**Kick-off: waterproof metal-gear servo, standard size**

A hobby brand wants its own digital servo for steering model cars and moving the control surfaces of large model aircraft. Its customers wash muddy cars with a hose and stall servos against kerbs. We make it under contract, 20,000 a year.

**Performance at 6 V**
- 2.26 N m (23 kg cm) at stall and 0.74 N m for long periods.
- 60 degrees in 0.16 s without load.
- Travel of 90 degrees each way, with a positive limit beyond it.
- Less than 1 degree of free play at the output.
- At stall the linkage also pushes with 100 N, from any side, level with the end of the shaft.

**Fit**
- The model's frame has an opening of 41 x 21 mm and four screws on 48.5 x 10 mm centres. There is 32 mm of depth below the mounting face.
- The output axis is 10 mm from the middle of the opening. The lead leaves low at that end.
- The output has the standard 25-tooth spline, 5.9 mm across, with an M3 centre thread.
- The receiver supplies 4.8 to 6 V and the usual position pulses through a three-way plug.
- Pack two arms: one without play for M3 ball links, and a light one for wire pushrods.
- Mass is 90 g at most, arms and screws included.

**Environment**
IP65, from -20 to 60 °C.

**Cost**
The brand pays 16 dollars for the packed servo. Parts, labour and our margin come out of that.

**Who makes it**
Our works and regular suppliers cover presswork, die casting, machining, rubber and plastics moulding, powder metal, gear cutting, extrusion, printing, heat treatment, plating and electronics assembly. Motors, bearings, fasteners and cable come from catalogues.

## Design

**What the output has to do**

60 degrees in 0.16 s is 375 degrees a second, or 62.5 rpm. The worst load is a stall at 2.26 N m with the link's 100 N from the worst side. The long load is 0.74 N m, which decides where the motor's heat goes.

**Fitting the drive into 41 x 21 mm**

1. **A brushed motor stands beside the output.** It is 17 mm across and 20.1 mm long over its bosses, and gives 16,200 rpm and 3.47 mN m an amp. A brushless motor would last longer, but its three-phase driver and rotor sensing don't suit the 16 dollars. Stacking the motor under the output and its position sensor needs 5.4 + 5.2 + 20.1 + 1.2 = 31.9 mm below the mounting face, before any wires or clearance, so that layout loses.

2. **Four spur stages give 253:1.** Speed allows 16,200 / 62.5 = 259:1 at most. The stages are 10:47, 12:49, 12:49 and 13:42. Three stages would need 6.3:1 each. A 12-tooth pinion then needs a 76-tooth wheel, 22.8 mm across at module 0.3, which is wider than the opening.

3. **The train folds back on two pins.** With every gear on its own axis in a row, the motor would be 11 + 9.15 + 9.15 + 8.55 = 37.9 mm from the output, too far for the case. Instead gears 1 and 3 share a centre pin 11 mm from the output, and gear 2 turns on an outer pin 9.15 mm further on. That pin is only 0.6 mm off the motor's axis. Wheel 2 is therefore a hat, standing over a hood that covers the motor pinion and carries the pin.

4. **Wheel 1 has 47 teeth.** It drops in from above between the output's bearing post and the outer pin's tower. Two more teeth would take another 0.3 mm from a tower wall that is already only about 0.65 mm thick on that side.

**Teeth sized for a stall**

5. **Face width and material follow the torque.** The last mesh carries 2.26 / 0.0084 = 269 N. Over 4.4 mm at module 0.4, with a form factor of about 2.8, that is 430 MPa at the tooth root. The third mesh, 2.3 mm wide, comes out about the same. This is too much for brass, so these gears are hardened steel. The first mesh carries about 8 N, so the motor pinion and wheel 1 are brass and need no heat treatment. Pinions have a profile shift of +0.35, which thickens their roots; wheels have -0.35, which keeps the centres standard.

**Holding the output shaft**

6. **Two ball bearings carry it, 9.15 mm apart.** At stall the teeth push with 269 / cos 20° = 286 N. The upper one (6 x 12 x 3) takes 73 N of that and 180 N from the link, 253 N against a static rating of 295 N. The lower one (6 x 13 x 3.5) is worst with the link from the other side: 213 + 80 = 293 N against 440 N, while the upper one then carries 107 N. Plain bushes at a friction of 0.1 would lose (107 + 293) x 0.1 x 3 mm = 0.12 N m, 5 % of the output.

7. **The lower bearing sits inside the output gear,** on a hollow post of the gear deck. Bearing and teeth overlap by 1.6 mm of height. The potentiometer's shaft passes up through the post into a slot in the gear, so position is read at the output itself. Four ribs grip its blade by 0.04 mm each.

8. **A lug on the gear meets blocks in the top cover at 94 degrees,** 4 degrees beyond the travel.

**Heat out, water out**

9. **The middle of the case is aluminium 6063 and the covers are glass-filled nylon.** At 1.1 A the winding makes 1.1² x 1.36 ohm = 1.6 W, and at 3.4 A nearly 16 W. The motor stands in a 17.05 mm bore, close enough to pass heat to the metal. A nylon middle would insulate it. Aluminium covers would weigh about twice as much. An extrusion gives the middle case both its large voids, which costs less than milling them from solid.

10. **Every joint has its own seal.** A 0.8 mm silicone cord at each seam is squeezed by a quarter. Its eight-sided path leaves the corners free for the screws, outside the seal. An O-ring seals the shaft with 0.17 mm of squeeze, small O-rings sit under the screw heads, and a grommet grips each core of the lead separately.

**Current and arms**

11. **The board limits the current.** Before losses, 3.4 A gives 3.4 x 3.47 x 253 = 2.99 N m, so the train must pass 76 %; I estimate 79 %. After 2 s of stall the current falls to 1.1 A. The board lies beside the motor, under the potentiometer.

12. **The ball-link arm clamps.** It is aluminium 6061 with a 0.5 mm slit and two M1.6 screws, which close 0.02 mm of play a side. Its outer hole is at 22.6 mm, where stall torque gives 100 N. The light arm is acetal with a tight moulded spline, and has its rod holes at 22.6 and 26.4 mm.

**Making it at 20,000 a year**

- Covers and gear deck: injection moulded with draft. The seats of bearings, bushes and pins are milled afterwards, each piece's in one set-up with its pilot; the motor's seat in the deck is milled from below in a second.
- Middle case: sawn from extrusion, faced, bored, rebated, drilled and anodised.
- Output gear: metal injection moulded in stainless 420, so that spline, lug and slot come from the tool. Cutting them all from bar would work against the price. Teeth are hobbed and the journal is ground.
- Other gears: turned and hobbed. Each wheel is broached to press on its pinion's turned-down teeth; the steel ones are case-hardened.
- Case seals and grommet: moulded silicone.
- Pin bushes: turned and reamed from phosphor bronze.
- Ball-link arm: milled, broached, slit last and anodised. Light arm: injection moulded.
- Control board: four layers, machine-placed and reflowed.
- Bought: motor, potentiometer, bearings, pins, O-rings, screws, lead and plug.

**Assembly**

1. Press the wheels on their pinions, the motor pinion on its shaft, the bushes into deck and top cover, and the outer pin into the deck. Bond the centre pin into gear 3.
2. Screw motor and potentiometer under the deck, and lower it on the middle case.
3. Put in gear 1, gear 2, the output gear with its lower bearing, then gear 3, whose wheel overlaps the output gear. Grease them.
4. Lay the upper seal and fit the top cover with its bearing and greased shaft ring.
5. Put the grommet and the lower seal in the bottom cover, and solder the lead to its board. Solder the motor's and potentiometer's wires with the cover lying beside the case, then close it.
6. Drive four 2 x 30 mm screws from below. They bite 7.9 mm into the top cover and hold the whole stack. For service, the same four release both covers.

**Check against the brief**

- Stall torque: to be tested. It depends on the 79 %. At the 4.1 A limit, 63 % is enough.
- Kerb stalls: not shown. The 430 MPa leaves out the root's notch and the kerb's blow; with both, the fatigue life of the gears in the last two meshes has to be worked out.
- Long torque, 0.74 N m: to be tested for temperature.
- Speed: to be tested. The motor's free speed gives 0.156 s, which leaves little for friction: above 0.35 mN m of drag at the motor, it needs a faster motor.
- Travel: met, 90 degrees each way. The stop is a weak spot: a full stall puts about 325 N on 1.5 x 2.3 mm of nylon, 94 MPa. Moist PA6-GF30 has about 110 MPa at 23 °C and less at 60 °C, before the rotor's impact is added. The limit stays open: lug and blocks need a larger face, or the blocks a metal insert.
- Free play: to be tested; about 0.6 degrees estimated, half of it from the teeth.
- Link load: met at the bearings, 253 N against 295 N at the worse one. The nylon post under the other one sees 293 x 1.75 / 19.7 = 26 MPa; whether its sharp step stands that in fatigue and creep at 60 °C, or needs a radius, is still to be worked out. A ball more than 3.8 mm above the shaft's end would exceed the upper bearing's rating. The clamping arm's top face already stands 2.5 mm above that end, so at full load the ball belongs on its underside. There even the inner hole, 18.8 mm out with 120 N, loads that bearing with 246 N at most.
- Opening: met by the case, 40.6 x 20.6 mm at the widest. The soft grommet stands out another 5.1 mm and has to be worked through first; that is to be tested.
- Depth: met, 28.6 of 32 mm.
- Screw centres, output position, lead exit and spline: met, with 48.5 x 10 mm, 10 mm, 3.5 mm above the base at that end, and 25 teeth on 5.9 mm with M3.
- Mass: about 76 g estimated; to be weighed.
- IP65 and -20 to 60 °C: to be tested.
- Supply and pulses: to be tested; the firmware is still to be written. The plug is rated at 3 A, and a stall exceeds that for 2 s. Its maker must allow up to 4.1 A for that time, or the current limit and stall torque come down.
- Two arms: met for their fit on the spline and the links. The light arm's strength at full stall is to be tested. Its rod then pushes with 100 N from the inner hole and 86 N from the outer one, and belongs on the arm's underside. A hole at 18.2 mm would give 124 N, which can take the upper bearing past its 295 N, so the arm gives up the short throws.
- Price: not costed; parts, labour and margin must be summed against the 16 dollars. The brushed motor, extruded case and moulded output gear serve it.

design.py (build123d, millimetres) builds the pieces and their assembly, and ends with product, the parts list, where each made piece names the folder of its shop programs. Its other words: bodies: what moves as one, the first standing still; joins: how the copies of a body hold; joints: a tree, each at 0 in the pose drawn; couples: gears, screws, belts and cables; cables: drawn only; order: each copy with the way it comes from, and how far; show: about six seconds of the product at work; beside: lies by the product; in_place: wound, tied or threaded where it sits; yearly: how many are made in a year; spec: the ratings, loads, sizes and flows of such a product; drives: what moves each axis; tools: tool points with their payload; tolerances: datums, sizes and fits that matter, by piece. Part 1 of 2:

FILE: design.py
"""Waterproof standard-size digital servo, 23 kg cm, with its two horns and their screws."""
import math

from build123d import *


# ---- Case. x runs along it, with the output at -x
CASE_L = 40.5
CASE_W = 20.5
CASE_R = 1
LOWER_SEAM = 5.4
MIDDLE_H = 17.8
UPPER_SEAM = LOWER_SEAM + MIDDLE_H
DRAFT = 0.6
LEAD_IN = 0.3
END_X = 10  # centres of the eight-sided ends of rooms, lips and seals
CORNER_CORE = 7  # an eight-sided outline's corner radius is its half width less this
SCREW_X = 18
SCREW_Y = 8
CASE_SCREWS = [(i * SCREW_X, j * SCREW_Y) for i in (-1, 1) for j in (-1, 1)]
CASE_SCREW_L = 30
SCREW_CLEAR = 2.2
SCREW_PILOT = 1.65  # for a thread-forming screw of 2 mm
SEAL_CORD = 0.8
SEAL_HALF = 9.3  # to the middle of the cord
REBATE_HALF = 9.75
REBATE_H = 0.6  # squeezes the cord by a quarter

# ---- Gear train: module, pinion's teeth, wheel's teeth; from the motor to the output, 253 to 1
STAGES = [
    (0.3, 10, 47),  # wheel 1 is small enough to drop in between the bearing's post and the outer pin's tower
    (0.3, 12, 49),
    (0.3, 12, 49),
    (0.4, 13, 42),
]
SHIFT = 0.35  # plus on pinions, minus on wheels
THINNING = [0.03, 0.022, 0.014, 0.014]  # off each tooth of a stage: its centres may close by 0.08, 0.06, 0.04 and 0.04, and by the pins' play too
CENTRES = [m * (pinion + wheel) / 2 for m, pinion, wheel in STAGES]
OUTPUT_X = -10
CENTRE_X = OUTPUT_X + CENTRES[3]
OUTER_X = CENTRE_X + CENTRES[2]
MOTOR_X = CENTRE_X + CENTRES[0]
TRAVEL = 90  # each way from neutral
PIN_D, PIN_LEAD = 1.985, 0.25  # 2 e6
CENTRE_PIN_L = 15  # gear 3 is bonded on it, and it turns in two bronze bushes
OUTER_PIN_L = 10  # pressed into the tower
PIN_SPARE = 0.35  # of depth beyond each bush, for a pin at its longest
GEAR_BORE = {1: 2.03, 2: 2.03, 3: 2.01}  # gears 1 and 2 run with 0.045, of which the quench and the wheel's press fit take 0.02 at most
SPLINE_PRESS = 0.01  # a side, of a wheel on its pinion's stubbed teeth

# Heights in the gear room count from the upper seam. Every gear is drawn on its lower thrust face
END_FLOAT, GEAR_GAP = 0.15, 0.4  # how far a gear can rise; the gap between two that overlap
WHEEL_1_Z, WHEEL_1_W, WHEEL_2_W, OUTPUT_W, WHEEL_3_W = 1.3, 1.2, 1.4, 4.4, 2.3
WHEEL_2_Z = WHEEL_1_Z + WHEEL_1_W + GEAR_GAP
PINION_3_Z = WHEEL_2_Z + WHEEL_2_W + GEAR_GAP
OUTPUT_WHEEL_Z = PINION_3_Z + 0.1
WHEEL_3_Z = OUTPUT_WHEEL_Z + OUTPUT_W + GEAR_GAP
UPPER_BEARING_Z = WHEEL_3_Z + WHEEL_3_W + GEAR_GAP
UPPER_BUSH_Z = UPPER_BEARING_Z - 0.1
PINIONS_TOP = UPPER_BUSH_Z - END_FLOAT
MOTOR_PINION_Z, MOTOR_PINION_L, MOTOR_PINION_BORE = 0.9, 1.9, 1.45
PINION_1_Z, PINION_1_L, PINION_1_STUB = WHEEL_1_Z, PINION_3_Z - WHEEL_1_Z, WHEEL_1_W
PINION_2_Z, PINION_2_STUB = 6.6, 2.55
PINION_2_L = PINIONS_TOP - PINION_2_Z
PINION_3_L, PINION_3_STUB = PINIONS_TOP - PINION_3_Z, PINIONS_TOP - WHEEL_3_Z
STUB_D = {1: 3.9, 2: 3.9, 3: 5.5}
HAT_D, HAT_H = 11, 2.6  # wheel 2 stands over the motor pinion's hood
HAT_ROOM_D, HAT_ROOM_H = 9.2, 1.6
CROWN_D = 6.6  # and over the outer pin's tower
CROWN_H = PINION_2_Z + PINION_2_STUB - WHEEL_2_Z
CROWN_ROOM_D, CROWN_ROOM_H = 4.6, 4
BUSH_D, BUSH_L, BUSH_BORE, BUSH_SEAT, BUSH_LEAD = 3.5, 2, 2, 3.47, 0.15  # the knurl that holds it is cut but not drawn
LOWER_BUSH_Z = PINION_1_Z - BUSH_L
BUSH_BOSS_D = 5.4

# ---- Output gear, from the underside of the skirt that holds the lower bearing
OUTPUT_Z = WHEEL_2_Z
OUTPUT_L = 18.2
SKIRT_D, SKIRT_H = 15, OUTPUT_WHEEL_Z - OUTPUT_Z
HUB_D, HUB_FILLET, HUB_TOP = 6.6, 0.5, UPPER_BEARING_Z - END_FLOAT - OUTPUT_Z
JOURNAL_D = 5.995
SPLINE_D, SPLINE_ROOT_D, SPLINE_LAND, SPLINE_TEETH, SPLINE_L = 5.9, 5.4, 0.1, 25, 3.8  # the 25T servo standard: a shallow vee serration, with an M3 centre thread; the length is that of its full depth
SPLINE_CHAMFER = 0.4
RING_LEAD, RING_LEAD_R = 20, 0.5  # degrees and edge radius of the shaft O-ring's lead-ins, ISO 3601-2: one on the teeth's ends, one from their roots up to the journal
RING_LEAD_D = 5.6  # where the first begins: under the 5.65 that the ring's bore has in its gland
RING_SLOPE = math.tan(math.radians(RING_LEAD))
JOURNAL_TOP = OUTPUT_L - SPLINE_L - (JOURNAL_D - SPLINE_ROOT_D) / 2 / RING_SLOPE  # 0.5 over the middle of the ring
CENTRE_THREAD, CENTRE_THREAD_L, CENTRE_DRILL, CENTRE_DRILL_L = 3, 6.5, 2.5, 8.5
RELIEF_D, RELIEF_H = 10.6, 0.2  # over each bearing, so that a shoulder meets its outer ring only
RUN_OUT_D, RUN_OUT_W = 13.2, 0.5  # a groove at the lower bearing's shoulder, for the grinding wheel
SLOT_W, SLOT_L, SLOT_H = 1.45, 3.6, 1.6  # drives the potentiometer
SLOT_RIB_X, SLOT_RIB_R, SLOT_RIB_BITE = 0.7, 0.3, 0.04  # four ribs bite into its plastic blade, so that it has no play
STOP_R, STOP_W, STOP_H = 7.7, 2.4, 2.7  # a lug on the wheel's upper face
STOP_ANGLE = TRAVEL + 4  # inside the potentiometer's 110 each way
UPPER_BEARING = (6, 12, 3)  # MR126, static rating 295 N
LOWER_BEARING = (6, 13, 3.5)  # 618/6, static rating 440 N
UPPER_SEAT, LOWER_SEAT = 11.96, 12.99  # press fits, in nylon and in steel
RING_WALL = 0.8  # of a bearing's inner ring

# ---- Top cover, from the upper seam
SHOULDER = 13.6
EAR_Z, EAR_T, EAR_L, EAR_W, EAR_R = 5.4, 2.6, 54.4, 18.4, 1.2
MOUNT_X, MOUNT_Y, MOUNT_D, MOUNT_SLOT = 24.25, 5, 4.5, 2.6  # standard servo mount, 48.5 x 10
HUMP_HALF, HUMP_TOP, HUMP_CHAMFER, HUMP_END = 9.6, 15.8, 1, 14
PLINTH_TOP, PLINTH_END, SLOPE_END = 14.2, 19.6, 15.8
LABEL_X, LABEL_HALF, LABEL_DEEP = (-2.3, 12.9), 7.4, 0.3
DIMPLE_X, DIMPLE_D, DIMPLE_DEEP = -1.2, 1.8, 0.25
STEP_D, STEP_TOP = 13.4, 16.4
BOSS_D, BOSS_TOP = 10.4, 17
STEP_CHAMFER = 0.3
OPENING_D = 6.2
PILOT_HALF = 9.07  # takes the deck's rim
ROOM_HALF, ROOM_TOP = 8.95, 12.3
VAULT_HALF, VAULT_END, VAULT_TOP = 8.3, 13.3, 14.4  # inside the hump
SEAT_WALL, SEAT_LEAD = 1.2, 0.2
SHAFT_RING = (5.8, 0.8)  # bore, cord
GLAND_D, GLAND_H = 7.25, 1.1  # squeezes that O-ring by a fifth
LUG_L, LUG_Y, LUG_Z = 6.5, 4.6, WHEEL_3_Z  # the stop blocks
LUG_CORE, LUG_CORE_AT = (1.8, 1.3), (OUTPUT_X + 4.2, 7.6)
KEEP_X, KEEP_T, KEEP_Y = OUTPUT_X + 5.8, 1.4, 7.3  # ribs that hold the deck down
WHEEL_3_ROOM_R = 7.9
PILOT_DEEP = 12
RIB_T = 1

# ---- Gear deck, from the upper seam
DECK_T = 1
DECK_FOOT_HALF = 8.7  # the seal lies round it
RIM_HALF, RIM_T, RIM_TOP, RIM_GAP = 9.05, 1.1, 2.3, 7.6
GEAR_POCKET_R = 7.45  # centres gear 1 within the lead of the pin that follows it
SPIGOT_H, SPIGOT_T, SPIGOT_PLAY = 1.6, 1, 0.15  # the motor in its bored pocket is the deck's pilot
POT_PLAY = 0.1
MOTOR_SEAT_D, MOTOR_SEAT_H = 6.02, 1  # takes the motor's boss
HOOD_D, HOOD_TOP, HOOD_ROOM_D, HOOD_ROOM_TOP, HOOD_DRAFT = 7.6, 4.1, 5.8, 3.1, 3
TOWER_D, TOWER_TOP, TOWER_BORE, TOWER_HOLE_Z = 4, PINION_2_Z, 1.975, 4
POST_D, POST_TOP, POST_FOOT_D, POST_BORE = 5.99, 6.3, 7.4, 2.9  # carries the lower bearing
HEAD_SEAT_D, HEAD_SEAT_Z = 4.2, 0.4  # motor screws
POT_BOSS_D, POT_PILOT_TOP = 4, 0.3

# ---- Motor, from its face; potentiometer, from its seat
MOTOR_D, MOTOR_CAN_L, MOTOR_CAP_D, MOTOR_CAP_L = 17, 16, 15, 2.3
MOTOR_BOSS_D, MOTOR_BOSS_H, MOTOR_REAR_D, MOTOR_REAR_H = 6, 0.8, 5, 1
MOTOR_SHAFT_D, MOTOR_SHAFT_L = 1.5, 4.4  # its end has a straight knurl, 1.42 to 1.56 across, that cuts into the pinion; drawn smooth
MOTOR_SCREW_Y, MOTOR_SCREW_L, MOTOR_THREAD_L = 6, 4, 3
TAG_Y, TAG_W, TAG_T, TAG_L = 5.5, 1.6, 0.4, 1.5
MOTOR_FACE = UPPER_SEAM - SPIGOT_H
POT_D, POT_H, POT_EAR_T = 13, 5.2, 0.6
POT_EARS = [(7.3, -4.6), (7.3, 4.6)]
POT_SHAFT_D, POT_SHAFT_L, POT_BLADE_T, POT_BLADE_L = 2.5, 6.4, 1.3, 1.6
POT_LUG_X, POT_LUG_PITCH, POT_LUG_L = -5.4, 2, 1.8
POT_SCREW_L = 5

# ---- Middle case, from the lower seam
MOTOR_POCKET_D = 17.05
CAVITY_HALF, CAVITY_END, CAVITY_R = 8.1, 2.5, 0.8
WEB_R = 9.8
LEDGE_HALF, LEDGE_END, LEDGE_H = 8.75, -0.1, 4.8  # 0.2 over the board, so that a thick one leaves the seam shut
WEB_NOTCH_W, WEB_NOTCH_H = 6.4, 1.9  # clears the deck's bush boss

# ---- Bottom cover, from the floor
FLOOR_T = 1.2
CORNER_STEP_H, CORNER_STEP_R = 1.1, 2.25
WELL_HALF = 7.8
LIP_HALF, LIP_END = 8.65, -1.6  # the inner wall of the seal's groove all round; as far as LIP_END it rises to the board
PEGS, PEG_D, PEG_H, PEG_POST_D = [(-14.9, y) for y in (-5.2, 5.2)], 1, 0.9, 2  # locate the board on the lip
RING_SEAT_D, RING_SEAT_H = 3.2, 0.4  # for an O-ring 2 x 0.5
NOTCH_W, NOTCH_Z, KEEPER_W = 6, 2.1, 7.6

# ---- Control board, from its underside
BOARD_Z, BOARD_T, BOARD_HALF, BOARD_END = 9, 1, 8.5, -0.3
LEAD_PADS = [(-13.6, y) for y in (-2, 0, 2)]  # signal, supply, ground
POT_PADS = [(-16.3, y) for y in (-POT_LUG_PITCH, 0, POT_LUG_PITCH)]  # ground, wiper, 3.3 V
MOTOR_PADS = [(-2, y) for y in (-6.6, 6.6)]
WIRE_HOLE, SENSOR_HOLE, PEG_HOLE = 0.9, 0.7, 1.1

# ---- Grommet and lead
CORE_D = 1.5
LEAD_Z = 3.5  # in the wall
GRIP_D, GRIP_PITCH = 1.3, 1.8  # the cores are parted, and each has a round hole 13 % under its size, which seals it and takes its pull
NECK_SQUEEZE = 0.15  # a side, in the notch
NOSE_RISE = 14  # degrees
NOSE_L = 4.3
NOSE_ROOT, NOSE_TIP = (6.2, 3.8), (5.8, 2.7)  # wide, high
NOSE_ROOT_Z = 4.2
FLANGE_T, FLANGE_W, FLANGE_Z = 0.8, 7, (1.8, 6.5)
KEEPER_TOP = 6.2
PLUG_L, PLUG_W, PLUG_T, PLUG_PITCH = 13.5, 7.7, 2.6, 2.54  # three-way servo socket
BAND_CORD, BAND_SIZE = 1.7, (6.4, 6.4)

# ---- Clamp horn, from its flat face; the arm points to -x
CLAMP_R, CLAMP_H = 7.5, 5.8
CLAMP_FACET_Y = 6.4
CLAMP_BREAK = 0.3
CLAMP_ARM_T, CLAMP_ROOT_HALF, CLAMP_TIP_R, CLAMP_BLEND = 3.6, 4.1, 3.1, 5
LINK_HOLES = (-18.8, -22.6)  # M3, for a ball link
PAD_R, PAD_WAIST = 2.7, 1.7
CLAMP_SPLINE_L, CLAMP_PLAY = 3.3, 0.02  # the pinch screws take up that play a side
CHIP_GROOVE_D, CHIP_GROOVE_W = 6.3, 0.9  # under the teeth, where the broach runs out
HORN_HOLE_D = 3.2
SLIT_W = 0.5
SLIT_END_X, SLIT_END_D = -8.6, 2.4
PINCH_X, PINCH_Z, PINCH_SEAT, PINCH_D, PINCH_CLEAR, PINCH_L = 5.1, 3.1, 2.8, 1.6, 1.8, 8
PINCH_NOTCH_W, PINCH_NOTCH_Z, PINCH_NOTCH_R = 4.8, 1, 0.85

# ---- Plastic horn, from its flat face; the arm points to -x
HORN_T, HORN_H, HORN_HUB_D, HORN_DISC_R, HORN_FILLET = 3.9, 7, 8.6, 5.8, 0.8
HORN_NECK_X, HORN_NECK_HALF, HORN_BULGE = -5.5, 4.55, (-2.8, 5.5)
HORN_ROOT_HALF, HORN_TIP_X, HORN_TIP_R = 4.25, -27.1, 3.3
TROUGH_HALF, TROUGH_DEEP, TROUGH_R, TROUGH_FILLET = (2.6, 1.9), 1.1, 1.2, 0.4
ROD_HOLES, ROD_HOLE_D = (-22.6, -26.4), 1.4  # no further in: stall gives 100 N at the first
EJECTOR_MARKS, EJECTOR_D, EJECTOR_DEEP = [(-28.8, 0), (-11.3, 1)], 1.9, 0.1
DISC_MARKS, DISC_MARK_D = [(-4.4, y) for y in (-3.7, 3.7)], 1.2
HORN_SPLINE_L, HORN_GRIP = 3.8, 0.025  # tight a side on the shaft's teeth, so that it has no play
HORN_RECESS_D, HORN_RECESS_H = 6.2, 1.4  # for the screw's head

# ---- Where the loose parts lie: x, y, heading
CLAMP_HORN_AT = (-17.3, -25.8, -43.7)
PLASTIC_HORN_AT = (-38.4, -24.05, 8.4)
BLACK_SCREW_AT = (-31.5, -30.8, 16)
BRIGHT_SCREW_AT = (-26.1, -32.4, 72)
BUTTON_D, BUTTON_H, BUTTON_RIM = 5.4, 1.65, 0.5

UP = (Align.CENTER, Align.CENTER, Align.MIN)
DOWN = (Align.CENTER, Align.CENTER, Align.MAX)


# ---------------------------------------------------------------- sketches

def level(z, down=False):
    return Plane((0, 0, z), x_dir=(1, 0, 0), z_dir=(0, 0, -1 if down else 1))


def polar(r, degrees):
    return r * math.cos(math.radians(degrees)), r * math.sin(math.radians(degrees))


def octagon_corners(half, start=None, end=None):
    """Corners of the eight-sided outline; start or end cuts it off square at that x."""
    side = half * math.tan(math.radians(22.5))
    right = [(END_X + side, -half), (END_X + half, -side), (END_X + half, side), (END_X + side, half)]
    left = [(-x, -y) for x, y in right]
    return ([(end, -half), (end, half)] if end is not None else right) + ([(start, half), (start, -half)] if start is not None else left)


def octagon(plane, half, start=None, end=None):
    with BuildSketch(plane) as outline:
        Polygon(*octagon_corners(half, start, end), align=None)
        fillet(outline.vertices(), half - CORNER_CORE)
    return outline.sketch


def hump_plan(plane, half, end):
    """Round about the output, square at the other end."""
    with BuildSketch(plane) as outline:
        with BuildLine():
            Polyline((OUTPUT_X, -half), (end, -half), (end, half), (OUTPUT_X, half))
            ThreePointArc((OUTPUT_X, half), (OUTPUT_X - half, 0), (OUTPUT_X, -half))
        make_face()
    return outline.sketch


def tip_d(module, count, shift):
    return module * (count + 2 + 2 * shift)


def flank(stage, count, shift, tip=None, grow=0.0):
    """Radius and half angle of an involute tooth: at the root, at three places on the flank, the last its tip."""
    module = STAGES[stage][0]
    pitch, pressure = module * count / 2, math.radians(20)
    base = pitch * math.cos(pressure)
    root, top = pitch + module * (shift - 1.25) + grow, (tip or tip_d(module, count, shift)) / 2 + grow
    thick = module * (math.pi / 2 + 2 * shift * math.tan(pressure)) - THINNING[stage] + 2 * grow

    def half(r):
        roll = math.acos(min(base / r, 1))
        return math.degrees(thick / (2 * pitch) + math.tan(pressure) - pressure - math.tan(roll) + roll)

    foot = max(root, base)
    return [(r, half(r)) for r in (root, foot, foot + 0.4 * (top - foot), top)]


def stub_flank(gear, grow=0.0):
    return flank(gear, STAGES[gear][1], SHIFT, STUB_D[gear], grow)


def spline_flank(grow=0.0):
    """Radius and half angle of a tooth of the serration, at its root and at its tip; grow moves every face outward."""
    root, top, widen = SPLINE_ROOT_D / 2 + grow, SPLINE_D / 2 + grow, grow * math.tan(math.radians(22.5))
    return [(root, 180 / SPLINE_TEETH - math.degrees((SPLINE_LAND / 2 - widen) / root)), (top, math.degrees((SPLINE_LAND / 2 + widen) / top))]


def teeth(plane, count, half):
    """A toothed outline from one flank, straight or curved, with a tooth on +x."""
    root, foot, top, step = half[0], half[1], half[-1], 360 / count
    with BuildLine() as tooth:
        for side in (-1, 1):
            points = [polar(r, side * a) for r, a in half]
            if foot[0] > root[0]:
                Line(*points[:2])
            if len(points) > 2:
                ThreePointArc(*points[1:])
        CenterArc((0, 0), top[0], -top[1], 2 * top[1])
        CenterArc((0, 0), root[0], root[1], step - 2 * root[1])
    outline = Face(Wire([edge.rotate(Axis.Z, k * step) for k in range(count) for edge in tooth.edges()]))
    return plane * (outline if outline.normal_at().Z > 0 else -outline)


def pinion_teeth(plane, stage):
    count = STAGES[stage][1]
    return teeth(plane, count, flank(stage, count, SHIFT))


def wheel_teeth(plane, stage):
    count = STAGES[stage][2]
    return teeth(plane, count, flank(stage, count, -SHIFT))


def stub_teeth(plane, gear, grow=0.0):
    return teeth(plane, STAGES[gear][1], stub_flank(gear, grow))


def spline(plane, grow=0.0):
    return teeth(plane, SPLINE_TEETH, spline_flank(grow))


def half_section(*points):
    """An outline of (radius, z) points, to revolve about z."""
    with BuildSketch(Plane.XZ) as outline:
        Polygon(*points, align=None)
    return outline.sketch


def tapered_arm(plane, root_x, root_half, tip_x, tip_r):
    with BuildSketch(plane) as outline:
        lean = math.degrees(math.atan2(root_half, root_x - tip_x) - math.asin(tip_r / math.hypot(root_half, root_x - tip_x)))
        x, y = polar(tip_r, 90 + lean)
        with BuildLine():
            Polyline((tip_x + x, -y), (root_x, -root_half), (root_x, root_half), (tip_x + x, y))
            ThreePointArc((tip_x + x, y), (tip_x - tip_r, 0), (tip_x + x, -y))
        make_face()
    return outline.sketch


# ---------------------------------------------------------------- case

def make_top_cover(stock=0.0):
    """stock: what the moulding has on the pilot and in the seats, which are then cut in one set-up"""
    with BuildPart() as cover:
        # walls and ears, drafted both ways from the ears' underside
        with BuildSketch(level(EAR_Z)):
            RectangleRounded(CASE_L + 0.1, CASE_W + 0.1, CASE_R)
        extrude(amount=SHOULDER - EAR_Z, taper=DRAFT)
        fillet(cover.edges().group_by(Axis.Z)[-1], 0.3)
        with BuildSketch(level(EAR_Z, down=True)):
            RectangleRounded(CASE_L + 0.1, CASE_W + 0.1, CASE_R)
        extrude(amount=EAR_Z, taper=DRAFT)
        with BuildSketch(level(EAR_Z)) as ears:
            RectangleRounded(EAR_L, EAR_W, EAR_R)
            with GridLocations(2 * MOUNT_X, 2 * MOUNT_Y, 2, 2):
                Circle(MOUNT_D / 2, mode=Mode.SUBTRACT)
            with GridLocations(EAR_L, 2 * MOUNT_Y, 2, 2):
                Rectangle(EAR_L - 2 * MOUNT_X, MOUNT_SLOT, mode=Mode.SUBTRACT)
        extrude(amount=EAR_T, taper=DRAFT)

        # hump over the gears, sloping down to a plinth
        with BuildPart() as hump:
            extrude(hump_plan(level(SHOULDER), HUMP_HALF, PLINTH_END), HUMP_TOP - SHOULDER)
            chamfer(hump.edges().group_by(Axis.Z)[-1].sort_by(Axis.X)[:-1], HUMP_CHAMFER)
            with BuildSketch(Plane.XZ):
                Polygon((HUMP_END, HUMP_TOP), (SLOPE_END, PLINTH_TOP), (PLINTH_END, PLINTH_TOP), (PLINTH_END, HUMP_TOP), align=None)
            extrude(amount=CASE_W, both=True, mode=Mode.SUBTRACT)
        with BuildSketch(level(HUMP_TOP)):
            with Locations((sum(LABEL_X) / 2, 0)):
                RectangleRounded(LABEL_X[1] - LABEL_X[0], 2 * LABEL_HALF, 0.5)
        extrude(amount=-LABEL_DEEP, mode=Mode.SUBTRACT)
        with Locations((DIMPLE_X, 0, HUMP_TOP - LABEL_DEEP)):
            Cone(DIMPLE_D / 2 - 0.1, DIMPLE_D / 2, DIMPLE_DEEP, align=DOWN, mode=Mode.SUBTRACT)
        for d, top in ((STEP_D, STEP_TOP), (BOSS_D, BOSS_TOP)):
            with Locations((OUTPUT_X, 0, HUMP_TOP)):
                Cylinder(d / 2, top - HUMP_TOP, align=UP)
            chamfer(cover.edges().group_by(Axis.Z)[-1], STEP_CHAMFER)

        # seal rebate, pilot for the deck, gear room
        extrude(octagon(level(0), REBATE_HALF), REBATE_H, mode=Mode.SUBTRACT)
        extrude(octagon(level(0), PILOT_HALF - stock), RIM_TOP, mode=Mode.SUBTRACT)
        with BuildSketch(level(RIM_TOP)):
            SlotCenterToCenter(2 * END_X, 2 * ROOM_HALF)
        extrude(amount=ROOM_TOP - RIM_TOP, taper=DRAFT, mode=Mode.SUBTRACT)
        with BuildSketch(level(ROOM_TOP)):
            SlotCenterToCenter(2 * END_X, 2 * VAULT_HALF)
            with Locations((VAULT_END, 0)):
                Rectangle(CASE_L, CASE_W, align=(Align.MAX, Align.CENTER), mode=Mode.INTERSECT)
        extrude(amount=VAULT_TOP - ROOM_TOP, taper=3 * DRAFT, mode=Mode.SUBTRACT)

        # bearing boss, bush bosses, spine, stop blocks and the deck's ribs hang from the roof
        with BuildSketch(level(VAULT_TOP, down=True)):
            with Locations((OUTPUT_X, 0)):
                Circle(UPPER_BEARING[1] / 2 + SEAT_WALL)
        extrude(amount=VAULT_TOP - UPPER_BEARING_Z, taper=3 * DRAFT)
        with BuildSketch(level(UPPER_BEARING_Z)):
            with Locations((CENTRE_X, 0), (OUTER_X, 0)):
                Circle(BUSH_BOSS_D / 2)
            with Locations((OUTPUT_X, 0)):
                Rectangle(VAULT_END - OUTPUT_X, RIB_T, align=(Align.MIN, Align.CENTER))
        extrude(amount=VAULT_TOP - UPPER_BEARING_Z)
        with BuildSketch(level(LUG_Z)):
            with Locations((OUTPUT_X, 0)):
                Rectangle(LUG_L, 2 * (ROOM_HALF + 0.1), align=(Align.MIN, Align.CENTER))
                Circle(UPPER_SEAT / 2 + SEAT_LEAD + 0.02, mode=Mode.SUBTRACT)
                for side in (-1, 1):
                    Rectangle(CASE_L, STOP_W, rotation=side * STOP_ANGLE, mode=Mode.SUBTRACT)
            Rectangle(CASE_L, 2 * LUG_Y, mode=Mode.SUBTRACT)
            with Locations((CENTRE_X, 0)):
                Circle(WHEEL_3_ROOM_R, mode=Mode.SUBTRACT)
        extrude(amount=VAULT_TOP - LUG_Z, taper=-DRAFT)
        with BuildSketch(level(ROOM_TOP, down=True)):
            with Locations(*[(KEEP_X, side * (KEEP_Y + HUMP_HALF) / 2) for side in (-1, 1)]):
                Rectangle(KEEP_T, HUMP_HALF - KEEP_Y)
        extrude(amount=ROOM_TOP - RIM_TOP, taper=DRAFT)

        # each stop block is cored
        with BuildSketch(level(LUG_Z)):
            with GridLocations(0, 2 * LUG_CORE_AT[1], 1, 2):
                with Locations((LUG_CORE_AT[0], 0)):
                    RectangleRounded(*LUG_CORE, 0.4)
        extrude(amount=VAULT_TOP - LUG_Z, taper=DRAFT, mode=Mode.SUBTRACT)

        # seats of the bearing, the shaft's ring and the bushes; the screws' pilots
        width = UPPER_BEARING[2]
        with Locations((OUTPUT_X, 0, UPPER_BEARING_Z)):
            for d, deep in ((UPPER_SEAT, width), (RELIEF_D, width + RELIEF_H), (GLAND_D, width + GLAND_H)):
                Cylinder(d / 2 - stock, deep - stock, align=UP, mode=Mode.SUBTRACT)
            Cone(UPPER_SEAT / 2 + SEAT_LEAD, UPPER_SEAT / 2 - stock, SEAT_LEAD + stock, align=UP, mode=Mode.SUBTRACT)
            Cylinder(OPENING_D / 2, BOSS_TOP, align=UP, mode=Mode.SUBTRACT)
        with Locations((CENTRE_X, 0, UPPER_BUSH_Z), (OUTER_X, 0, UPPER_BUSH_Z)):
            Cylinder(BUSH_SEAT / 2 - stock, BUSH_L - stock, align=UP, mode=Mode.SUBTRACT)
            Cone(BUSH_SEAT / 2 + LEAD_IN, BUSH_SEAT / 2 - stock, LEAD_IN + stock, align=UP, mode=Mode.SUBTRACT)
            Cylinder(SCREW_CLEAR / 2, BUSH_L + PIN_SPARE, align=UP, mode=Mode.SUBTRACT)
        with BuildSketch():
            with Locations(*CASE_SCREWS):
                Circle(SCREW_PILOT / 2 + 0.04)
        extrude(amount=PILOT_DEEP, taper=DRAFT, mode=Mode.SUBTRACT)
    return cover.part


def make_gear_deck(stock=0.0):
    """Floor of the gear room, with the motor and the potentiometer under it. stock: what the moulding has on its rim, post and seats"""
    with BuildPart() as deck:
        extrude(octagon(level(0), DECK_FOOT_HALF), REBATE_H)
        extrude(octagon(level(REBATE_H), RIM_HALF + stock), RIM_TOP - REBATE_H)
        chamfer(deck.edges().group_by(Axis.Z)[-1], LEAD_IN + stock)

        # the output end stays solid round the post; the motor end is a tray
        with BuildSketch(level(DECK_T)):
            with Locations((END_X, 0)):
                Circle(RIM_HALF - RIM_T)
                Rectangle(END_X - CENTRE_X, 2 * (RIM_HALF - RIM_T), align=(Align.MAX, Align.CENTER))
            with Locations((CENTRE_X, 0)):
                Rectangle(RIM_GAP, CASE_W)
        extrude(amount=RIM_TOP, mode=Mode.SUBTRACT)

        # post of the lower bearing, hood of the motor pinion and tower of the outer pin; gear 1's pocket is open to the top between them
        with Locations((OUTPUT_X, 0, DECK_T)):
            Cylinder(POST_D / 2 + stock, POST_TOP - DECK_T, align=UP)
        chamfer(deck.edges().group_by(Axis.Z)[-1], LEAD_IN + stock)
        for x, d, top in ((OUTPUT_X, POST_FOOT_D, OUTPUT_Z + stock), (MOTOR_X, HOOD_D, HOOD_TOP), (OUTER_X, TOWER_D, TOWER_TOP + stock)):
            with Locations((x, 0, DECK_T)):
                Cylinder(d / 2, top - DECK_T, align=UP)
        with BuildSketch(level(DECK_T)):
            with Locations((CENTRE_X, 0)):
                Circle(GEAR_POCKET_R)
        extrude(amount=TOWER_TOP, taper=-DRAFT, mode=Mode.SUBTRACT)

        # spigots that enter the middle case, the motor's seat, the bush boss and the potentiometer's bosses
        with BuildSketch(level(0, down=True)):
            with Locations((MOTOR_X, 0)):
                Circle(MOTOR_POCKET_D / 2 - SPIGOT_PLAY)
                Circle(MOTOR_POCKET_D / 2 - SPIGOT_PLAY - SPIGOT_T, mode=Mode.SUBTRACT)
                Circle(HOOD_ROOM_D / 2 + SPIGOT_T)
                Rectangle(HEAD_SEAT_D + 1.6, 2 * MOTOR_SCREW_Y + 3.4)
                Rectangle(MOTOR_D - SPIGOT_T, RIB_T)
            with Locations((CENTRE_X, 0)):
                Circle(BUSH_BOSS_D / 2)
                Rectangle(BUSH_BOSS_D, 4, align=(Align.MAX, Align.CENTER))
            with Locations((OUTPUT_X, 0)):
                Circle(CAVITY_HALF - SPIGOT_PLAY)
                Circle(POT_D / 2 + POT_PLAY, mode=Mode.SUBTRACT)
        extrude(amount=SPIGOT_H)
        pot_screws = [(OUTPUT_X + x, y) for x, y in POT_EARS]
        with BuildSketch(level(0, down=True)):
            with Locations(*pot_screws):
                Circle(POT_BOSS_D / 2)
        extrude(amount=POT_H - POT_EAR_T, taper=DRAFT)

        # holes
        with BuildSketch(level(-SPIGOT_H)):
            with Locations((MOTOR_X, 0)):
                Circle(HOOD_ROOM_D / 2)
        extrude(amount=SPIGOT_H + HOOD_ROOM_TOP, taper=HOOD_DRAFT, mode=Mode.SUBTRACT)
        if not stock:
            with Locations((MOTOR_X, 0, -SPIGOT_H)):
                Cylinder(MOTOR_SEAT_D / 2, MOTOR_SEAT_H, align=UP, mode=Mode.SUBTRACT)
        with Locations((MOTOR_X, 0, -SPIGOT_H)):
            Cone(MOTOR_SEAT_D / 2 + SEAT_LEAD, MOTOR_SEAT_D / 2 - SEAT_LEAD, 2 * SEAT_LEAD, align=UP, mode=Mode.SUBTRACT)
        with BuildSketch():
            with Locations((OUTPUT_X, 0)):
                Circle(POST_BORE / 2 + 0.08)
        extrude(amount=POST_TOP, taper=DRAFT, mode=Mode.SUBTRACT)
        with BuildSketch(level(POT_EAR_T - POT_H)):
            with Locations(*pot_screws):
                Circle(SCREW_PILOT / 2 + 0.02)
        extrude(amount=POT_H - POT_EAR_T + POT_PILOT_TOP, taper=DRAFT, mode=Mode.SUBTRACT)
        for x, d, floor, mouth in ((OUTER_X, TOWER_BORE, TOWER_HOLE_Z, TOWER_TOP), (CENTRE_X, BUSH_SEAT, LOWER_BUSH_Z, DECK_T)):
            with Locations((x, 0, floor + stock)):
                Cylinder(d / 2 - stock, mouth - floor, align=UP, mode=Mode.SUBTRACT)
            with Locations((x, 0, mouth + stock)):
                Cone(d / 2 - stock, d / 2 + BUSH_LEAD + stock, BUSH_LEAD + 2 * stock, align=DOWN, mode=Mode.SUBTRACT)
        with Locations((CENTRE_X, 0, LOWER_BUSH_Z - PIN_SPARE)):
            Cylinder(SCREW_CLEAR / 2, BUSH_L, align=UP, mode=Mode.SUBTRACT)
        with Locations(*[(MOTOR_X, side * MOTOR_SCREW_Y, HEAD_SEAT_Z) for side in (-1, 1)]):
            Cylinder(HEAD_SEAT_D / 2, RIM_TOP, align=UP, mode=Mode.SUBTRACT)
            Cylinder(SCREW_CLEAR / 2, HEAD_SEAT_Z + SPIGOT_H, align=DOWN, mode=Mode.SUBTRACT)
    return deck.part


def board_cavity():
    """The extrusion's larger void, which follows the motor's pocket at a wall's distance."""
    with BuildSketch() as cavity:
        Polygon(*octagon_corners(CAVITY_HALF, end=CAVITY_END), align=None)
        with Locations((MOTOR_X, 0)):
            Circle(WEB_R, mode=Mode.SUBTRACT)
        fillet(cavity.vertices().filter_by(lambda v: v.X > 0), CAVITY_R / 2)
        fillet(cavity.vertices().filter_by(lambda v: v.X < 0), CAVITY_R)
    return cavity.sketch


def make_middle_case():
    with BuildPart() as case:
        with BuildSketch():
            RectangleRounded(CASE_L, CASE_W, CASE_R)
            with Locations((MOTOR_X, 0)):
                Circle(MOTOR_POCKET_D / 2, mode=Mode.SUBTRACT)
            with Locations(*CASE_SCREWS):
                Circle(SCREW_CLEAR / 2, mode=Mode.SUBTRACT)
        extrude(amount=MIDDLE_H)
        extrude(board_cavity(), MIDDLE_H, mode=Mode.SUBTRACT)
        extrude(octagon(level(0), LEDGE_HALF, end=LEDGE_END), LEDGE_H, mode=Mode.SUBTRACT)
        with Locations((CENTRE_X, 0, MIDDLE_H)):
            Box(WEB_NOTCH_W, WEB_NOTCH_W, WEB_NOTCH_H, align=DOWN, mode=Mode.SUBTRACT)
    return case.part


def make_bottom_cover():
    with BuildPart() as cover:
        with BuildSketch(level(LOWER_SEAM, down=True)):
            RectangleRounded(CASE_L, CASE_W, CASE_R)
        extrude(amount=LOWER_SEAM, taper=DRAFT)
        with BuildSketch():
            with GridLocations(2 * (SCREW_X + CORNER_STEP_R), 2 * (SCREW_Y + CORNER_STEP_R), 2, 2):
                RectangleRounded(4 * CORNER_STEP_R, 4 * CORNER_STEP_R, CORNER_STEP_R)
        extrude(amount=CORNER_STEP_H, mode=Mode.SUBTRACT)

        # the seal's groove, the lip that enters the middle case and holds the board up, and the board's pegs
        seal_floor = LOWER_SEAM - REBATE_H
        extrude(octagon(level(seal_floor), REBATE_HALF), REBATE_H, mode=Mode.SUBTRACT)
        with BuildPart() as lip:
            extrude(octagon(level(seal_floor), LIP_HALF), BOARD_Z - seal_floor, taper=DRAFT)
            chamfer(lip.edges().group_by(Axis.Z)[-1], LEAD_IN)
            with Locations((LIP_END, 0, LOWER_SEAM)):
                Box(CASE_L, CASE_W, BOARD_Z, align=(Align.MIN, Align.CENTER, Align.MIN), mode=Mode.SUBTRACT)
        extrude(octagon(level(BOARD_Z, down=True), WELL_HALF - 0.04), BOARD_Z - FLOOR_T, taper=DRAFT, mode=Mode.SUBTRACT)
        with BuildSketch(level(FLOOR_T)):
            with Locations(*PEGS):
                Circle(PEG_POST_D / 2)
        extrude(amount=BOARD_Z - FLOOR_T, taper=DRAFT)
        with Locations(*[(x, y, BOARD_Z) for x, y in PEGS]):
            Cylinder(PEG_D / 2, PEG_H, align=UP)
        chamfer(cover.edges().group_by(Axis.Z)[-1], SEAT_LEAD)

        # notch for the grommet, wider inside for its keeper
        with Locations((-END_X - LEDGE_HALF, 0, NOTCH_Z)):
            Box(4, NOTCH_W, BOARD_Z, align=UP, mode=Mode.SUBTRACT)
            Box(2, KEEPER_W, BOARD_Z, align=(Align.MIN, Align.CENTER, Align.MIN), mode=Mode.SUBTRACT)
        with Locations(*[(x, y, CORNER_STEP_H) for x, y in CASE_SCREWS]):
            Cylinder(RING_SEAT_D / 2, RING_SEAT_H, align=UP, mode=Mode.SUBTRACT)
        with BuildSketch(level(CORNER_STEP_H)):
            with Locations(*CASE_SCREWS):
                Circle(SCREW_CLEAR / 2 + 0.03)
        extrude(amount=LOWER_SEAM - CORNER_STEP_H, taper=DRAFT, mode=Mode.SUBTRACT)
    return cover.part


def make_case_seal():
    """A round cord, moulded to the eight-sided outline"""
    with BuildPart() as seal:
        with BuildSketch(Plane.YZ):
            with Locations((-SEAL_HALF, 0)):
                Circle(SEAL_CORD / 2)
        sweep(path=octagon(Plane.XY, SEAL_HALF).wire())
    return seal.part


def across(x, z):
    return Plane((x, 0, z), x_dir=(0, 1, 0), z_dir=(1, 0, 0))


FLANGE_X = -CASE_L / 2 - FLANGE_T
NOSE_X, NOSE_Z = FLANGE_X - NOSE_L, LEAD_Z + NOSE_L * math.tan(math.radians(NOSE_RISE))


def core_hole(k, *stations):
    """The hole of one core, through (x, z) stations."""
    circles = [across(x, z) * Face(Wire.make_circle(GRIP_D / 2).moved(Pos(k * GRIP_PITCH, 0))) for x, z in stations]
    return Solid.make_loft([circle.outer_wire() for circle in circles], ruled=True)


def make_grommet():
    wall, keeper, inside = -CASE_L / 2, -END_X - LEDGE_HALF, -END_X - WELL_HALF
    with BuildPart() as grommet:
        for plane, size in ((across(FLANGE_X, NOSE_ROOT_Z), NOSE_ROOT), (across(NOSE_X, NOSE_Z), NOSE_TIP)):
            with BuildSketch(plane):
                RectangleRounded(*size, 0.7)
        loft()
        with BuildSketch(Plane.YZ.offset(FLANGE_X)):
            with Locations((0, sum(FLANGE_Z) / 2)):
                RectangleRounded(FLANGE_W, FLANGE_Z[1] - FLANGE_Z[0], 0.4)
        extrude(amount=FLANGE_T)
        # neck in the notch, with a bed for the case seal, and the keeper behind the wall
        with BuildSketch(Plane.XZ):
            low, bed, high = NOTCH_Z - NECK_SQUEEZE, LOWER_SEAM - REBATE_H, LOWER_SEAM + NECK_SQUEEZE
            Polygon((wall, low), (keeper, low), (keeper, bed), (-END_X - REBATE_HALF, bed), (-END_X - REBATE_HALF, high), (wall, high), align=None)
        extrude(amount=NOTCH_W / 2 + NECK_SQUEEZE, both=True)
        with Locations((keeper, 0, NOTCH_Z)):
            Box(inside - keeper, KEEPER_W - 0.3, KEEPER_TOP - NOTCH_Z, align=(Align.MIN, Align.CENTER, Align.MIN))
        for k in (-1, 0, 1):
            add(core_hole(k, (inside, LEAD_Z), (FLANGE_X, LEAD_Z), (NOSE_X, NOSE_Z)), mode=Mode.SUBTRACT)
    return grommet.part


# ---------------------------------------------------------------- gears

def make_motor_pinion():
    with BuildPart() as pinion:
        extrude(pinion_teeth(Plane.XY, 0), MOTOR_PINION_L)
        Hole(MOTOR_PINION_BORE / 2)
    return pinion.part


def compound_pinion(gear, length, stub):
    """The teeth are turned down at the lower end, where the wheel is pressed on up to the shoulder."""
    module, count, _ = STAGES[gear]
    with BuildPart() as pinion:
        extrude(pinion_teeth(Plane.XY, gear), length)
        with BuildSketch():
            Circle(tip_d(module, count, SHIFT))
            Circle(STUB_D[gear] / 2, mode=Mode.SUBTRACT)
        extrude(amount=stub, mode=Mode.SUBTRACT)
        Hole(GEAR_BORE[gear] / 2)
    return pinion.part


def make_pinion_1():
    return compound_pinion(1, PINION_1_L, PINION_1_STUB)


def make_pinion_2():
    return compound_pinion(2, PINION_2_L, PINION_2_STUB)


def make_pinion_3():
    return compound_pinion(3, PINION_3_L, PINION_3_STUB)


def flat_wheel(gear, width):
    with BuildPart() as wheel:
        extrude(wheel_teeth(Plane.XY, gear - 1), width)
        extrude(stub_teeth(Plane.XY, gear, -SPLINE_PRESS), width, mode=Mode.SUBTRACT)
    return wheel.part


def make_wheel_1():
    return flat_wheel(1, WHEEL_1_W)


def make_wheel_2():
    with BuildPart() as wheel:
        extrude(wheel_teeth(Plane.XY, 1), WHEEL_2_W)
        Cylinder(HAT_D / 2, HAT_H, align=UP)
        Cylinder(CROWN_D / 2, CROWN_H, align=UP)
        Cylinder(HAT_ROOM_D / 2, HAT_ROOM_H, align=UP, mode=Mode.SUBTRACT)
        Cylinder(CROWN_ROOM_D / 2, CROWN_ROOM_H, align=UP, mode=Mode.SUBTRACT)
        extrude(stub_teeth(Plane.XY, 2, -SPLINE_PRESS), CROWN_H, mode=Mode.SUBTRACT)
    return wheel.part


def make_wheel_3():
    return flat_wheel(3, WHEEL_3_W)


def drive_slot(plane):
    with BuildSketch(plane) as slot:
        SlotOverall(SLOT_L, SLOT_W)
        with GridLocations(2 * SLOT_RIB_X, POT_BLADE_T + 2 * (SLOT_RIB_R - SLOT_RIB_BITE), 2, 2):
            Circle(SLOT_RIB_R, mode=Mode.SUBTRACT)
    return slot.sketch


def stop_lug(plane):
    with BuildSketch(plane) as lug:
        Rectangle(STOP_R, STOP_W, align=(Align.MAX, Align.CENTER))
        Circle(STOP_R, mode=Mode.INTERSECT)
    return lug.sketch


def bearing_recess(seat_r):
    """Half section of the lower bearing's seat: lead-in, shoulder and relief."""
    shoulder, floor, mouth = LOWER_BEARING[2], LOWER_BEARING[2] + RELIEF_H, LOWER_SEAT / 2 + SEAT_LEAD
    return half_section((0, 0), (mouth, 0), (seat_r, mouth - seat_r), (seat_r, shoulder), (RELIEF_D / 2, shoulder), (RELIEF_D / 2, floor), (0, floor))


def spline_nose():
    """Half section of what comes off the spline's end: a chamfer, then the O-ring's lead-in."""
    face, knee, past = SPLINE_D / 2 - SPLINE_CHAMFER, RING_LEAD_D / 2, SPLINE_D / 2 + 0.1
    knee_z = OUTPUT_L - (knee - face)
    return half_section((face, OUTPUT_L), (knee, knee_z), (past, knee_z - (past - knee) / RING_SLOPE), (past, OUTPUT_L))


def journal_ramp(r):
    """(radius, z) on the cone in which the spline's flutes run out, and which lifts the O-ring on to the journal."""
    return r, JOURNAL_TOP + (JOURNAL_D / 2 - r) / RING_SLOPE


def make_output_gear():
    wheel_top, ramp_end = SKIRT_H + OUTPUT_W, journal_ramp(SPLINE_ROOT_D / 2 - 0.1)
    with BuildPart() as gear:
        Cylinder(SKIRT_D / 2, SKIRT_H, align=UP)
        extrude(wheel_teeth(level(SKIRT_H), 3), OUTPUT_W)
        revolve(half_section((0, wheel_top), (HUB_D / 2, wheel_top), (HUB_D / 2, HUB_TOP), (JOURNAL_D / 2, HUB_TOP), (JOURNAL_D / 2, JOURNAL_TOP), ramp_end, (0, ramp_end[1])))
        fillet(gear.edges().filter_by(GeomType.CIRCLE).filter_by(lambda e: abs(e.radius - HUB_D / 2) < 1e-6).sort_by(Axis.Z)[0], HUB_FILLET)
        fillet(gear.edges().filter_by_position(Axis.Z, JOURNAL_TOP - 0.01, JOURNAL_TOP + 0.01), RING_LEAD_R)
        extrude(spline(level(JOURNAL_TOP)), OUTPUT_L - JOURNAL_TOP)
        revolve(spline_nose(), mode=Mode.SUBTRACT)
        extrude(stop_lug(level(wheel_top)), STOP_H, taper=DRAFT)
        drill_end = OUTPUT_L - CENTRE_DRILL_L
        revolve(half_section((0, OUTPUT_L), (0, drill_end - CENTRE_DRILL / 2 / math.tan(math.radians(59))), (CENTRE_DRILL / 2, drill_end),
                             (CENTRE_DRILL / 2, OUTPUT_L - CENTRE_THREAD_L), (CENTRE_THREAD / 2, OUTPUT_L - CENTRE_THREAD_L),
                             (CENTRE_THREAD / 2, OUTPUT_L - 0.2), (CENTRE_THREAD / 2 + 0.2, OUTPUT_L)), mode=Mode.SUBTRACT)
        # seat of the lower bearing, and the potentiometer's slot
        revolve(bearing_recess(LOWER_SEAT / 2), mode=Mode.SUBTRACT)
        with Locations((0, 0, LOWER_BEARING[2])):
            Cylinder(RUN_OUT_D / 2, RUN_OUT_W, align=DOWN, mode=Mode.SUBTRACT)
        extrude(drive_slot(level(LOWER_BEARING[2] + RELIEF_H)), SLOT_H, mode=Mode.SUBTRACT)
    return gear.part


def make_pin_bush():
    with BuildPart() as bush:
        Cylinder(BUSH_D / 2, BUSH_L, align=UP)
        chamfer(bush.edges().filter_by(GeomType.CIRCLE), BUSH_LEAD)
        Hole(BUSH_BORE / 2)
    return bush.part


def make_control_board():
    with BuildPart() as board:
        extrude(octagon(Plane.XY, BOARD_HALF, end=BOARD_END), BOARD_T)
        for pads, d in ((LEAD_PADS + MOTOR_PADS, WIRE_HOLE), (POT_PADS, SENSOR_HOLE), (PEGS, PEG_HOLE)):
            with Locations(*pads):
                Hole(d / 2)
    return board.part


# ---------------------------------------------------------------- horns

def clamp_horn_plan():
    with BuildSketch() as plan:
        Circle(CLAMP_R)
        add(tapered_arm(Plane.XY, 0, CLAMP_ROOT_HALF, LINK_HOLES[1], CLAMP_TIP_R))
        fillet(plan.vertices().filter_by(lambda v: -CLAMP_R < v.X < 0), CLAMP_BLEND)
    return plan.sketch


def link_pad_plan():
    """Two rounds about the link holes, blended at the waist."""
    middle, half = sum(LINK_HOLES) / 2, (LINK_HOLES[0] - LINK_HOLES[1]) / 2
    x, y = polar(PAD_R, math.degrees(math.acos(half / (PAD_R + PAD_WAIST))))
    with BuildSketch() as plan:
        with BuildLine():
            for side in (-1, 1):
                ThreePointArc((middle + side * (half - x), -side * y), (middle + side * (half + PAD_R), 0), (middle + side * (half - x), side * y))
                RadiusArc((middle + side * (half - x), side * y), (middle - side * (half - x), side * y), PAD_WAIST)
        make_face()
    return plan.sketch


def make_clamp_horn():
    with BuildPart() as horn:
        Cylinder(CLAMP_R, CLAMP_H, align=UP)
        extrude(link_pad_plan(), CLAMP_H)
        chamfer(horn.edges().group_by(Axis.Z)[-1], CLAMP_BREAK)
        extrude(clamp_horn_plan(), CLAMP_ARM_T)
        with BuildSketch(Plane.YZ):
            with Locations(*[(side * (CLAMP_FACET_Y + 2), CLAMP_H) for side in (-1, 1)]):
                RegularPolygon(2, 4)
        extrude(amount=CLAMP_R, both=True, mode=Mode.SUBTRACT)

        # splined bore with its chip groove, the hole of the centre screw, and the slit with the hole at its end
        extrude(spline(level(CLAMP_H - CLAMP_SPLINE_L), CLAMP_PLAY), CLAMP_SPLINE_L, mode=Mode.SUBTRACT)
        with Locations((0, 0, CLAMP_H - CLAMP_SPLINE_L)):
            Cylinder(CHIP_GROOVE_D / 2, CHIP_GROOVE_W, align=UP, mode=Mode.SUBTRACT)
        with Locations((0, 0, CLAMP_H)):
            Cone(SPLINE_D / 2 - SPLINE_CHAMFER, SPLINE_D / 2 + 0.1, SPLINE_CHAMFER + 0.1, align=DOWN, mode=Mode.SUBTRACT)
        Hole(HORN_HOLE_D / 2)
        with Locations((SLIT_END_X, 0, 0)):
            Cylinder(SLIT_END_D / 2, CLAMP_H, align=UP, mode=Mode.SUBTRACT)
            Box(2 * CLAMP_R - SLIT_END_X, SLIT_W, CLAMP_H, align=(Align.MIN, Align.CENTER, Align.MIN), mode=Mode.SUBTRACT)
        with Locations(*[(x, 0) for x in LINK_HOLES]):
            Hole(CENTRE_THREAD / 2)

        # the pinch screws enter from opposite sides
        for side in (-1, 1):
            with BuildSketch(level(PINCH_NOTCH_Z)):
                with Locations((side * PINCH_X, side * (PINCH_SEAT + CLAMP_R / 2))):
                    RectangleRounded(PINCH_NOTCH_W, CLAMP_R, PINCH_NOTCH_R)
            extrude(amount=CLAMP_H, mode=Mode.SUBTRACT)
            with Locations(Plane((side * PINCH_X, 0, PINCH_Z), z_dir=(0, side, 0))):
                Cylinder(PINCH_CLEAR / 2, CLAMP_R, align=UP, mode=Mode.SUBTRACT)
                Cylinder(PINCH_D / 2, CLAMP_R, align=DOWN, mode=Mode.SUBTRACT)
    return horn.part

def make_plastic_horn():
    with BuildPart() as horn:
        with BuildSketch():
            with BuildLine():
                CenterArc((0, 0), HORN_DISC_R, -90, 180)
                ThreePointArc((0, HORN_DISC_R), HORN_BULGE, (HORN_NECK_X, HORN_NECK_HALF))
                Line((HORN_NECK_X, HORN_NECK_HALF), (HORN_NECK_X, -HORN_NECK_HALF))
                ThreePointArc((HORN_NECK_X, -HORN_NECK_HALF), (HORN_BULGE[0], -HORN_BULGE[1]), (0, -HORN_DISC_R))
            make_face()
        extrude(amount=HORN_T, taper=DRAFT)
        extrude(tapered_arm(Plane.XY, HORN_NECK_X + 1, HORN_ROOT_HALF, HORN_TIP_X, HORN_TIP_R), HORN_T, taper=DRAFT)
        with BuildSketch(level(HORN_T)):
            Circle(HORN_HUB_D / 2)
        extrude(amount=HORN_H - HORN_T, taper=2 * DRAFT)
        rings = horn.edges().filter_by(GeomType.CIRCLE).filter_by(lambda e: e.is_closed).sort_by(Axis.Z)
        fillet(rings[0], HORN_FILLET)
        fillet(horn.edges().sort_by(Axis.Z)[-1], 0.3)

        # trough between the arm's two rims, open at the tip
        with BuildPart(mode=Mode.SUBTRACT) as trough:
            with BuildSketch(level(HORN_T - TROUGH_DEEP)) as plan:
                tip = HORN_TIP_X - HORN_TIP_R
                Polygon((tip, -TROUGH_HALF[1]), (HORN_NECK_X, -TROUGH_HALF[0]), (HORN_NECK_X, TROUGH_HALF[0]), (tip, TROUGH_HALF[1]), align=None)
                fillet(plan.vertices().group_by(Axis.X)[-1], TROUGH_R)
            extrude(amount=TROUGH_DEEP)
            fillet(trough.edges().group_by(Axis.Z)[0].sort_by(Axis.X)[1:], TROUGH_FILLET)
        for marks, d, z in ((EJECTOR_MARKS, EJECTOR_D, HORN_T - TROUGH_DEEP), (DISC_MARKS, DISC_MARK_D, HORN_T)):
            with Locations(*[(x, y, z) for x, y in marks]):
                Hole(d / 2, EJECTOR_DEEP)
        with Locations(*[(x, 0) for x in ROD_HOLES]):
            Hole(ROD_HOLE_D / 2)

        extrude(spline(level(HORN_H - HORN_SPLINE_L), -HORN_GRIP), HORN_SPLINE_L, mode=Mode.SUBTRACT)
        with Locations((0, 0, HORN_H)):
            Cone(SPLINE_D / 2 - SPLINE_CHAMFER, SPLINE_D / 2 + 0.1, SPLINE_CHAMFER + 0.1, align=DOWN, mode=Mode.SUBTRACT)
        Hole(HORN_HOLE_D / 2)
        Cylinder(HORN_RECESS_D / 2, HORN_RECESS_H, align=UP, mode=Mode.SUBTRACT)
    return horn.part


# ---------------------------------------------------------------- bought parts

def make_motor():
    rear = -MOTOR_CAN_L - MOTOR_CAP_L
    with BuildPart() as motor:
        Cylinder(MOTOR_D / 2, MOTOR_CAN_L, align=DOWN)
        fillet(motor.edges().sort_by(Axis.Z)[-1], 0.5)
        Cylinder(MOTOR_CAP_D / 2, -rear, align=DOWN)
        Cylinder(MOTOR_REAR_D / 2, MOTOR_REAR_H - rear, align=DOWN)
        Cylinder(MOTOR_BOSS_D / 2, MOTOR_BOSS_H, align=UP)
        with Locations((0, -TAG_Y, rear), (0, TAG_Y, rear)):
            Box(TAG_T, TAG_W, TAG_L, align=DOWN)
        with Locations((0, 0, MOTOR_BOSS_H)):
            Hole(MOTOR_SHAFT_D / 2 + 0.02, MOTOR_CAN_L)
        with Locations((0, -MOTOR_SCREW_Y, 0), (0, MOTOR_SCREW_Y, 0)):
            Hole(1, MOTOR_THREAD_L)
    return motor.part


def make_motor_shaft():
    with BuildPart() as shaft:
        Cylinder(MOTOR_SHAFT_D / 2, MOTOR_SHAFT_L, align=UP)
        Cylinder(MOTOR_SHAFT_D / 2, MOTOR_CAN_L - MOTOR_BOSS_H - 0.05, align=DOWN)
        chamfer(shaft.edges().sort_by(Axis.Z)[-1], 0.15)
    return shaft.part


def make_potentiometer():
    with BuildPart() as pot:
        Cylinder(POT_D / 2, POT_H, align=DOWN)
        with BuildSketch(level(-POT_H)):
            for ear in POT_EARS:
                SlotCenterPoint((ear[0] / 2, ear[1] / 2), ear, POT_BOSS_D)
            with Locations(*POT_EARS):
                Circle(SCREW_CLEAR / 2, mode=Mode.SUBTRACT)
        extrude(amount=POT_EAR_T)
        with Locations((POT_LUG_X, 0, -POT_H)):
            with GridLocations(0, POT_LUG_PITCH, 1, 3):
                Box(0.3, 1, POT_LUG_L, align=DOWN)
        Hole(POT_SHAFT_D / 2 + 0.02, POT_H - 1)
    return pot.part


def make_potentiometer_shaft():
    with BuildPart() as shaft:
        Cylinder(POT_SHAFT_D / 2, POT_SHAFT_L + POT_BLADE_L, align=UP)
        Cylinder(POT_SHAFT_D / 2, POT_H - 1.05, align=DOWN)
        with Locations(*[(0, side * (POT_BLADE_T + POT_SHAFT_D) / 2, POT_SHAFT_L) for side in (-1, 1)]):
            Box(POT_SHAFT_D, POT_SHAFT_D, POT_BLADE_L, align=UP, mode=Mode.SUBTRACT)
        chamfer(shaft.edges().filter_by(Axis.X).group_by(Axis.Z)[-1], LEAD_IN)
    return shaft.part


def ring(bore, outside, width):
    with BuildPart() as part:
        Cylinder(outside / 2, width, align=UP)
        Hole(bore / 2)
        chamfer(part.edges().filter_by(GeomType.CIRCLE), 0.1)
    return part.part


def make_inner_ring(bore, outside, width):
    return ring(bore, bore + 2 * RING_WALL, width)


def make_outer_ring(bore, outside, width):
    return ring(bore + 2 * RING_WALL + 0.1, outside, width)


def make_dowel(length):
    with BuildPart() as pin:
        Cylinder(PIN_D / 2, length, align=UP)
        chamfer(pin.edges().filter_by(GeomType.CIRCLE), PIN_LEAD)
    return pin.part


def make_o_ring(bore, cord):
    with BuildPart() as seal:
        Torus((bore + cord) / 2, cord / 2)
    return seal.part


def make_screw(d, length, head_d, head_h, rim, key=None):
    """A domed head with a cross recess, or with a hexagon socket of that key."""
    crown = head_d / 4 + 0.1
    with BuildPart() as screw:
        with BuildSketch(Plane.XZ):
            with BuildLine():
                Polyline((crown, head_h), (0, head_h), (0, -length), (0.38 * d, -length), (d / 2, 0.12 * d - length), (d / 2, 0), (head_d / 2, 0), (head_d / 2, rim))
                SagittaArc((crown, head_h), (head_d / 2, rim), head_d / 30)
            make_face()
        revolve()
        with BuildSketch(level(head_h)):
            if key:
                RegularPolygon(key / 2, 6, major_radius=False)
            else:
                Rectangle(d, d / 4)
                Rectangle(d / 4, d)
        extrude(amount=-0.65 * head_h, mode=Mode.SUBTRACT)
    return screw.part


def make_pinch_screw():
    with BuildPart() as screw:
        Cylinder(1.5, PINCH_D, align=UP)
        fillet(screw.edges().sort_by(Axis.Z)[-1], 0.25)
        Cylinder(PINCH_D / 2, PINCH_L, align=DOWN)
        chamfer(screw.edges().sort_by(Axis.Z)[0], 0.2)
        with BuildSketch(level(PINCH_D)):
            RegularPolygon(0.75, 6, major_radius=False)
        extrude(amount=-0.9, mode=Mode.SUBTRACT)
    return screw.part


def make_plug():
    """The wires enter at x = 0, the receiver's pins at the far end."""
    with BuildPart() as plug:
        Box(PLUG_L, PLUG_W, PLUG_T, align=(Align.MIN, Align.CENTER, Align.CENTER))
        chamfer(plug.edges().filter_by(Axis.X).group_by(Axis.Z)[-1], 0.6)  # keys it in the receiver
        Box(4, PLUG_W + 0.3, PLUG_T + 0.2, align=(Align.MIN, Align.CENTER, Align.CENTER))
        for x, size, deep in ((0, 1.8, 3), (PLUG_L, 1, -6)):
            with BuildSketch(Plane.YZ.offset(x)):
                with GridLocations(PLUG_PITCH, 0, 3, 1):
                    Rectangle(size, size)
            extrude(amount=deep, mode=Mode.SUBTRACT)
        with Locations((7, 0, PLUG_T / 2)):
            with GridLocations(0, PLUG_PITCH - 0.2, 1, 3):
                Box(2.4, 1.3, 0.5, align=DOWN, mode=Mode.SUBTRACT)  # windows of the contacts' barbs
    return plug.part


def make_band():
    """A rubber ring, doubled round the folded lead, about x; drawn as two turns that don't cross"""
    with BuildPart() as band:
        for x in (-0.45 * BAND_CORD, 0.45 * BAND_CORD):
            with BuildSketch(Plane.YZ.offset(x), mode=Mode.PRIVATE) as turn:
                RectangleRounded(*BAND_SIZE, 2.4)
            with BuildSketch(Plane.XY):
                with Locations((x, BAND_SIZE[0] / 2)):
                    Circle(BAND_CORD / 2)
            sweep(path=turn.sketch.wire())
    return band.part


# ---------------------------------------------------------------- places

def in_gear_room(x, z, turn=0.0):
    return Location((x, 0, UPPER_SEAM + z), (0, 0, turn))


def meshing(stage, wheel_turn, toward):
    """The turn of a stage's pinion that puts a gap on its wheel's tooth; toward: the pinion's direction from the wheel."""
    _, pinion, wheel = STAGES[stage]
    return math.remainder(toward + 180 + 180 / pinion - (wheel_turn - toward) * wheel / pinion, 360 / pinion)


TURN_3 = meshing(3, 0, 0)
TURN_2 = meshing(2, TURN_3, 0)
TURN_1 = meshing(1, TURN_2, 180)
TURN_MOTOR = meshing(0, TURN_1, 0)


def lying(x, y, heading):
    return Location((x, y, 0), (0, 0, heading))
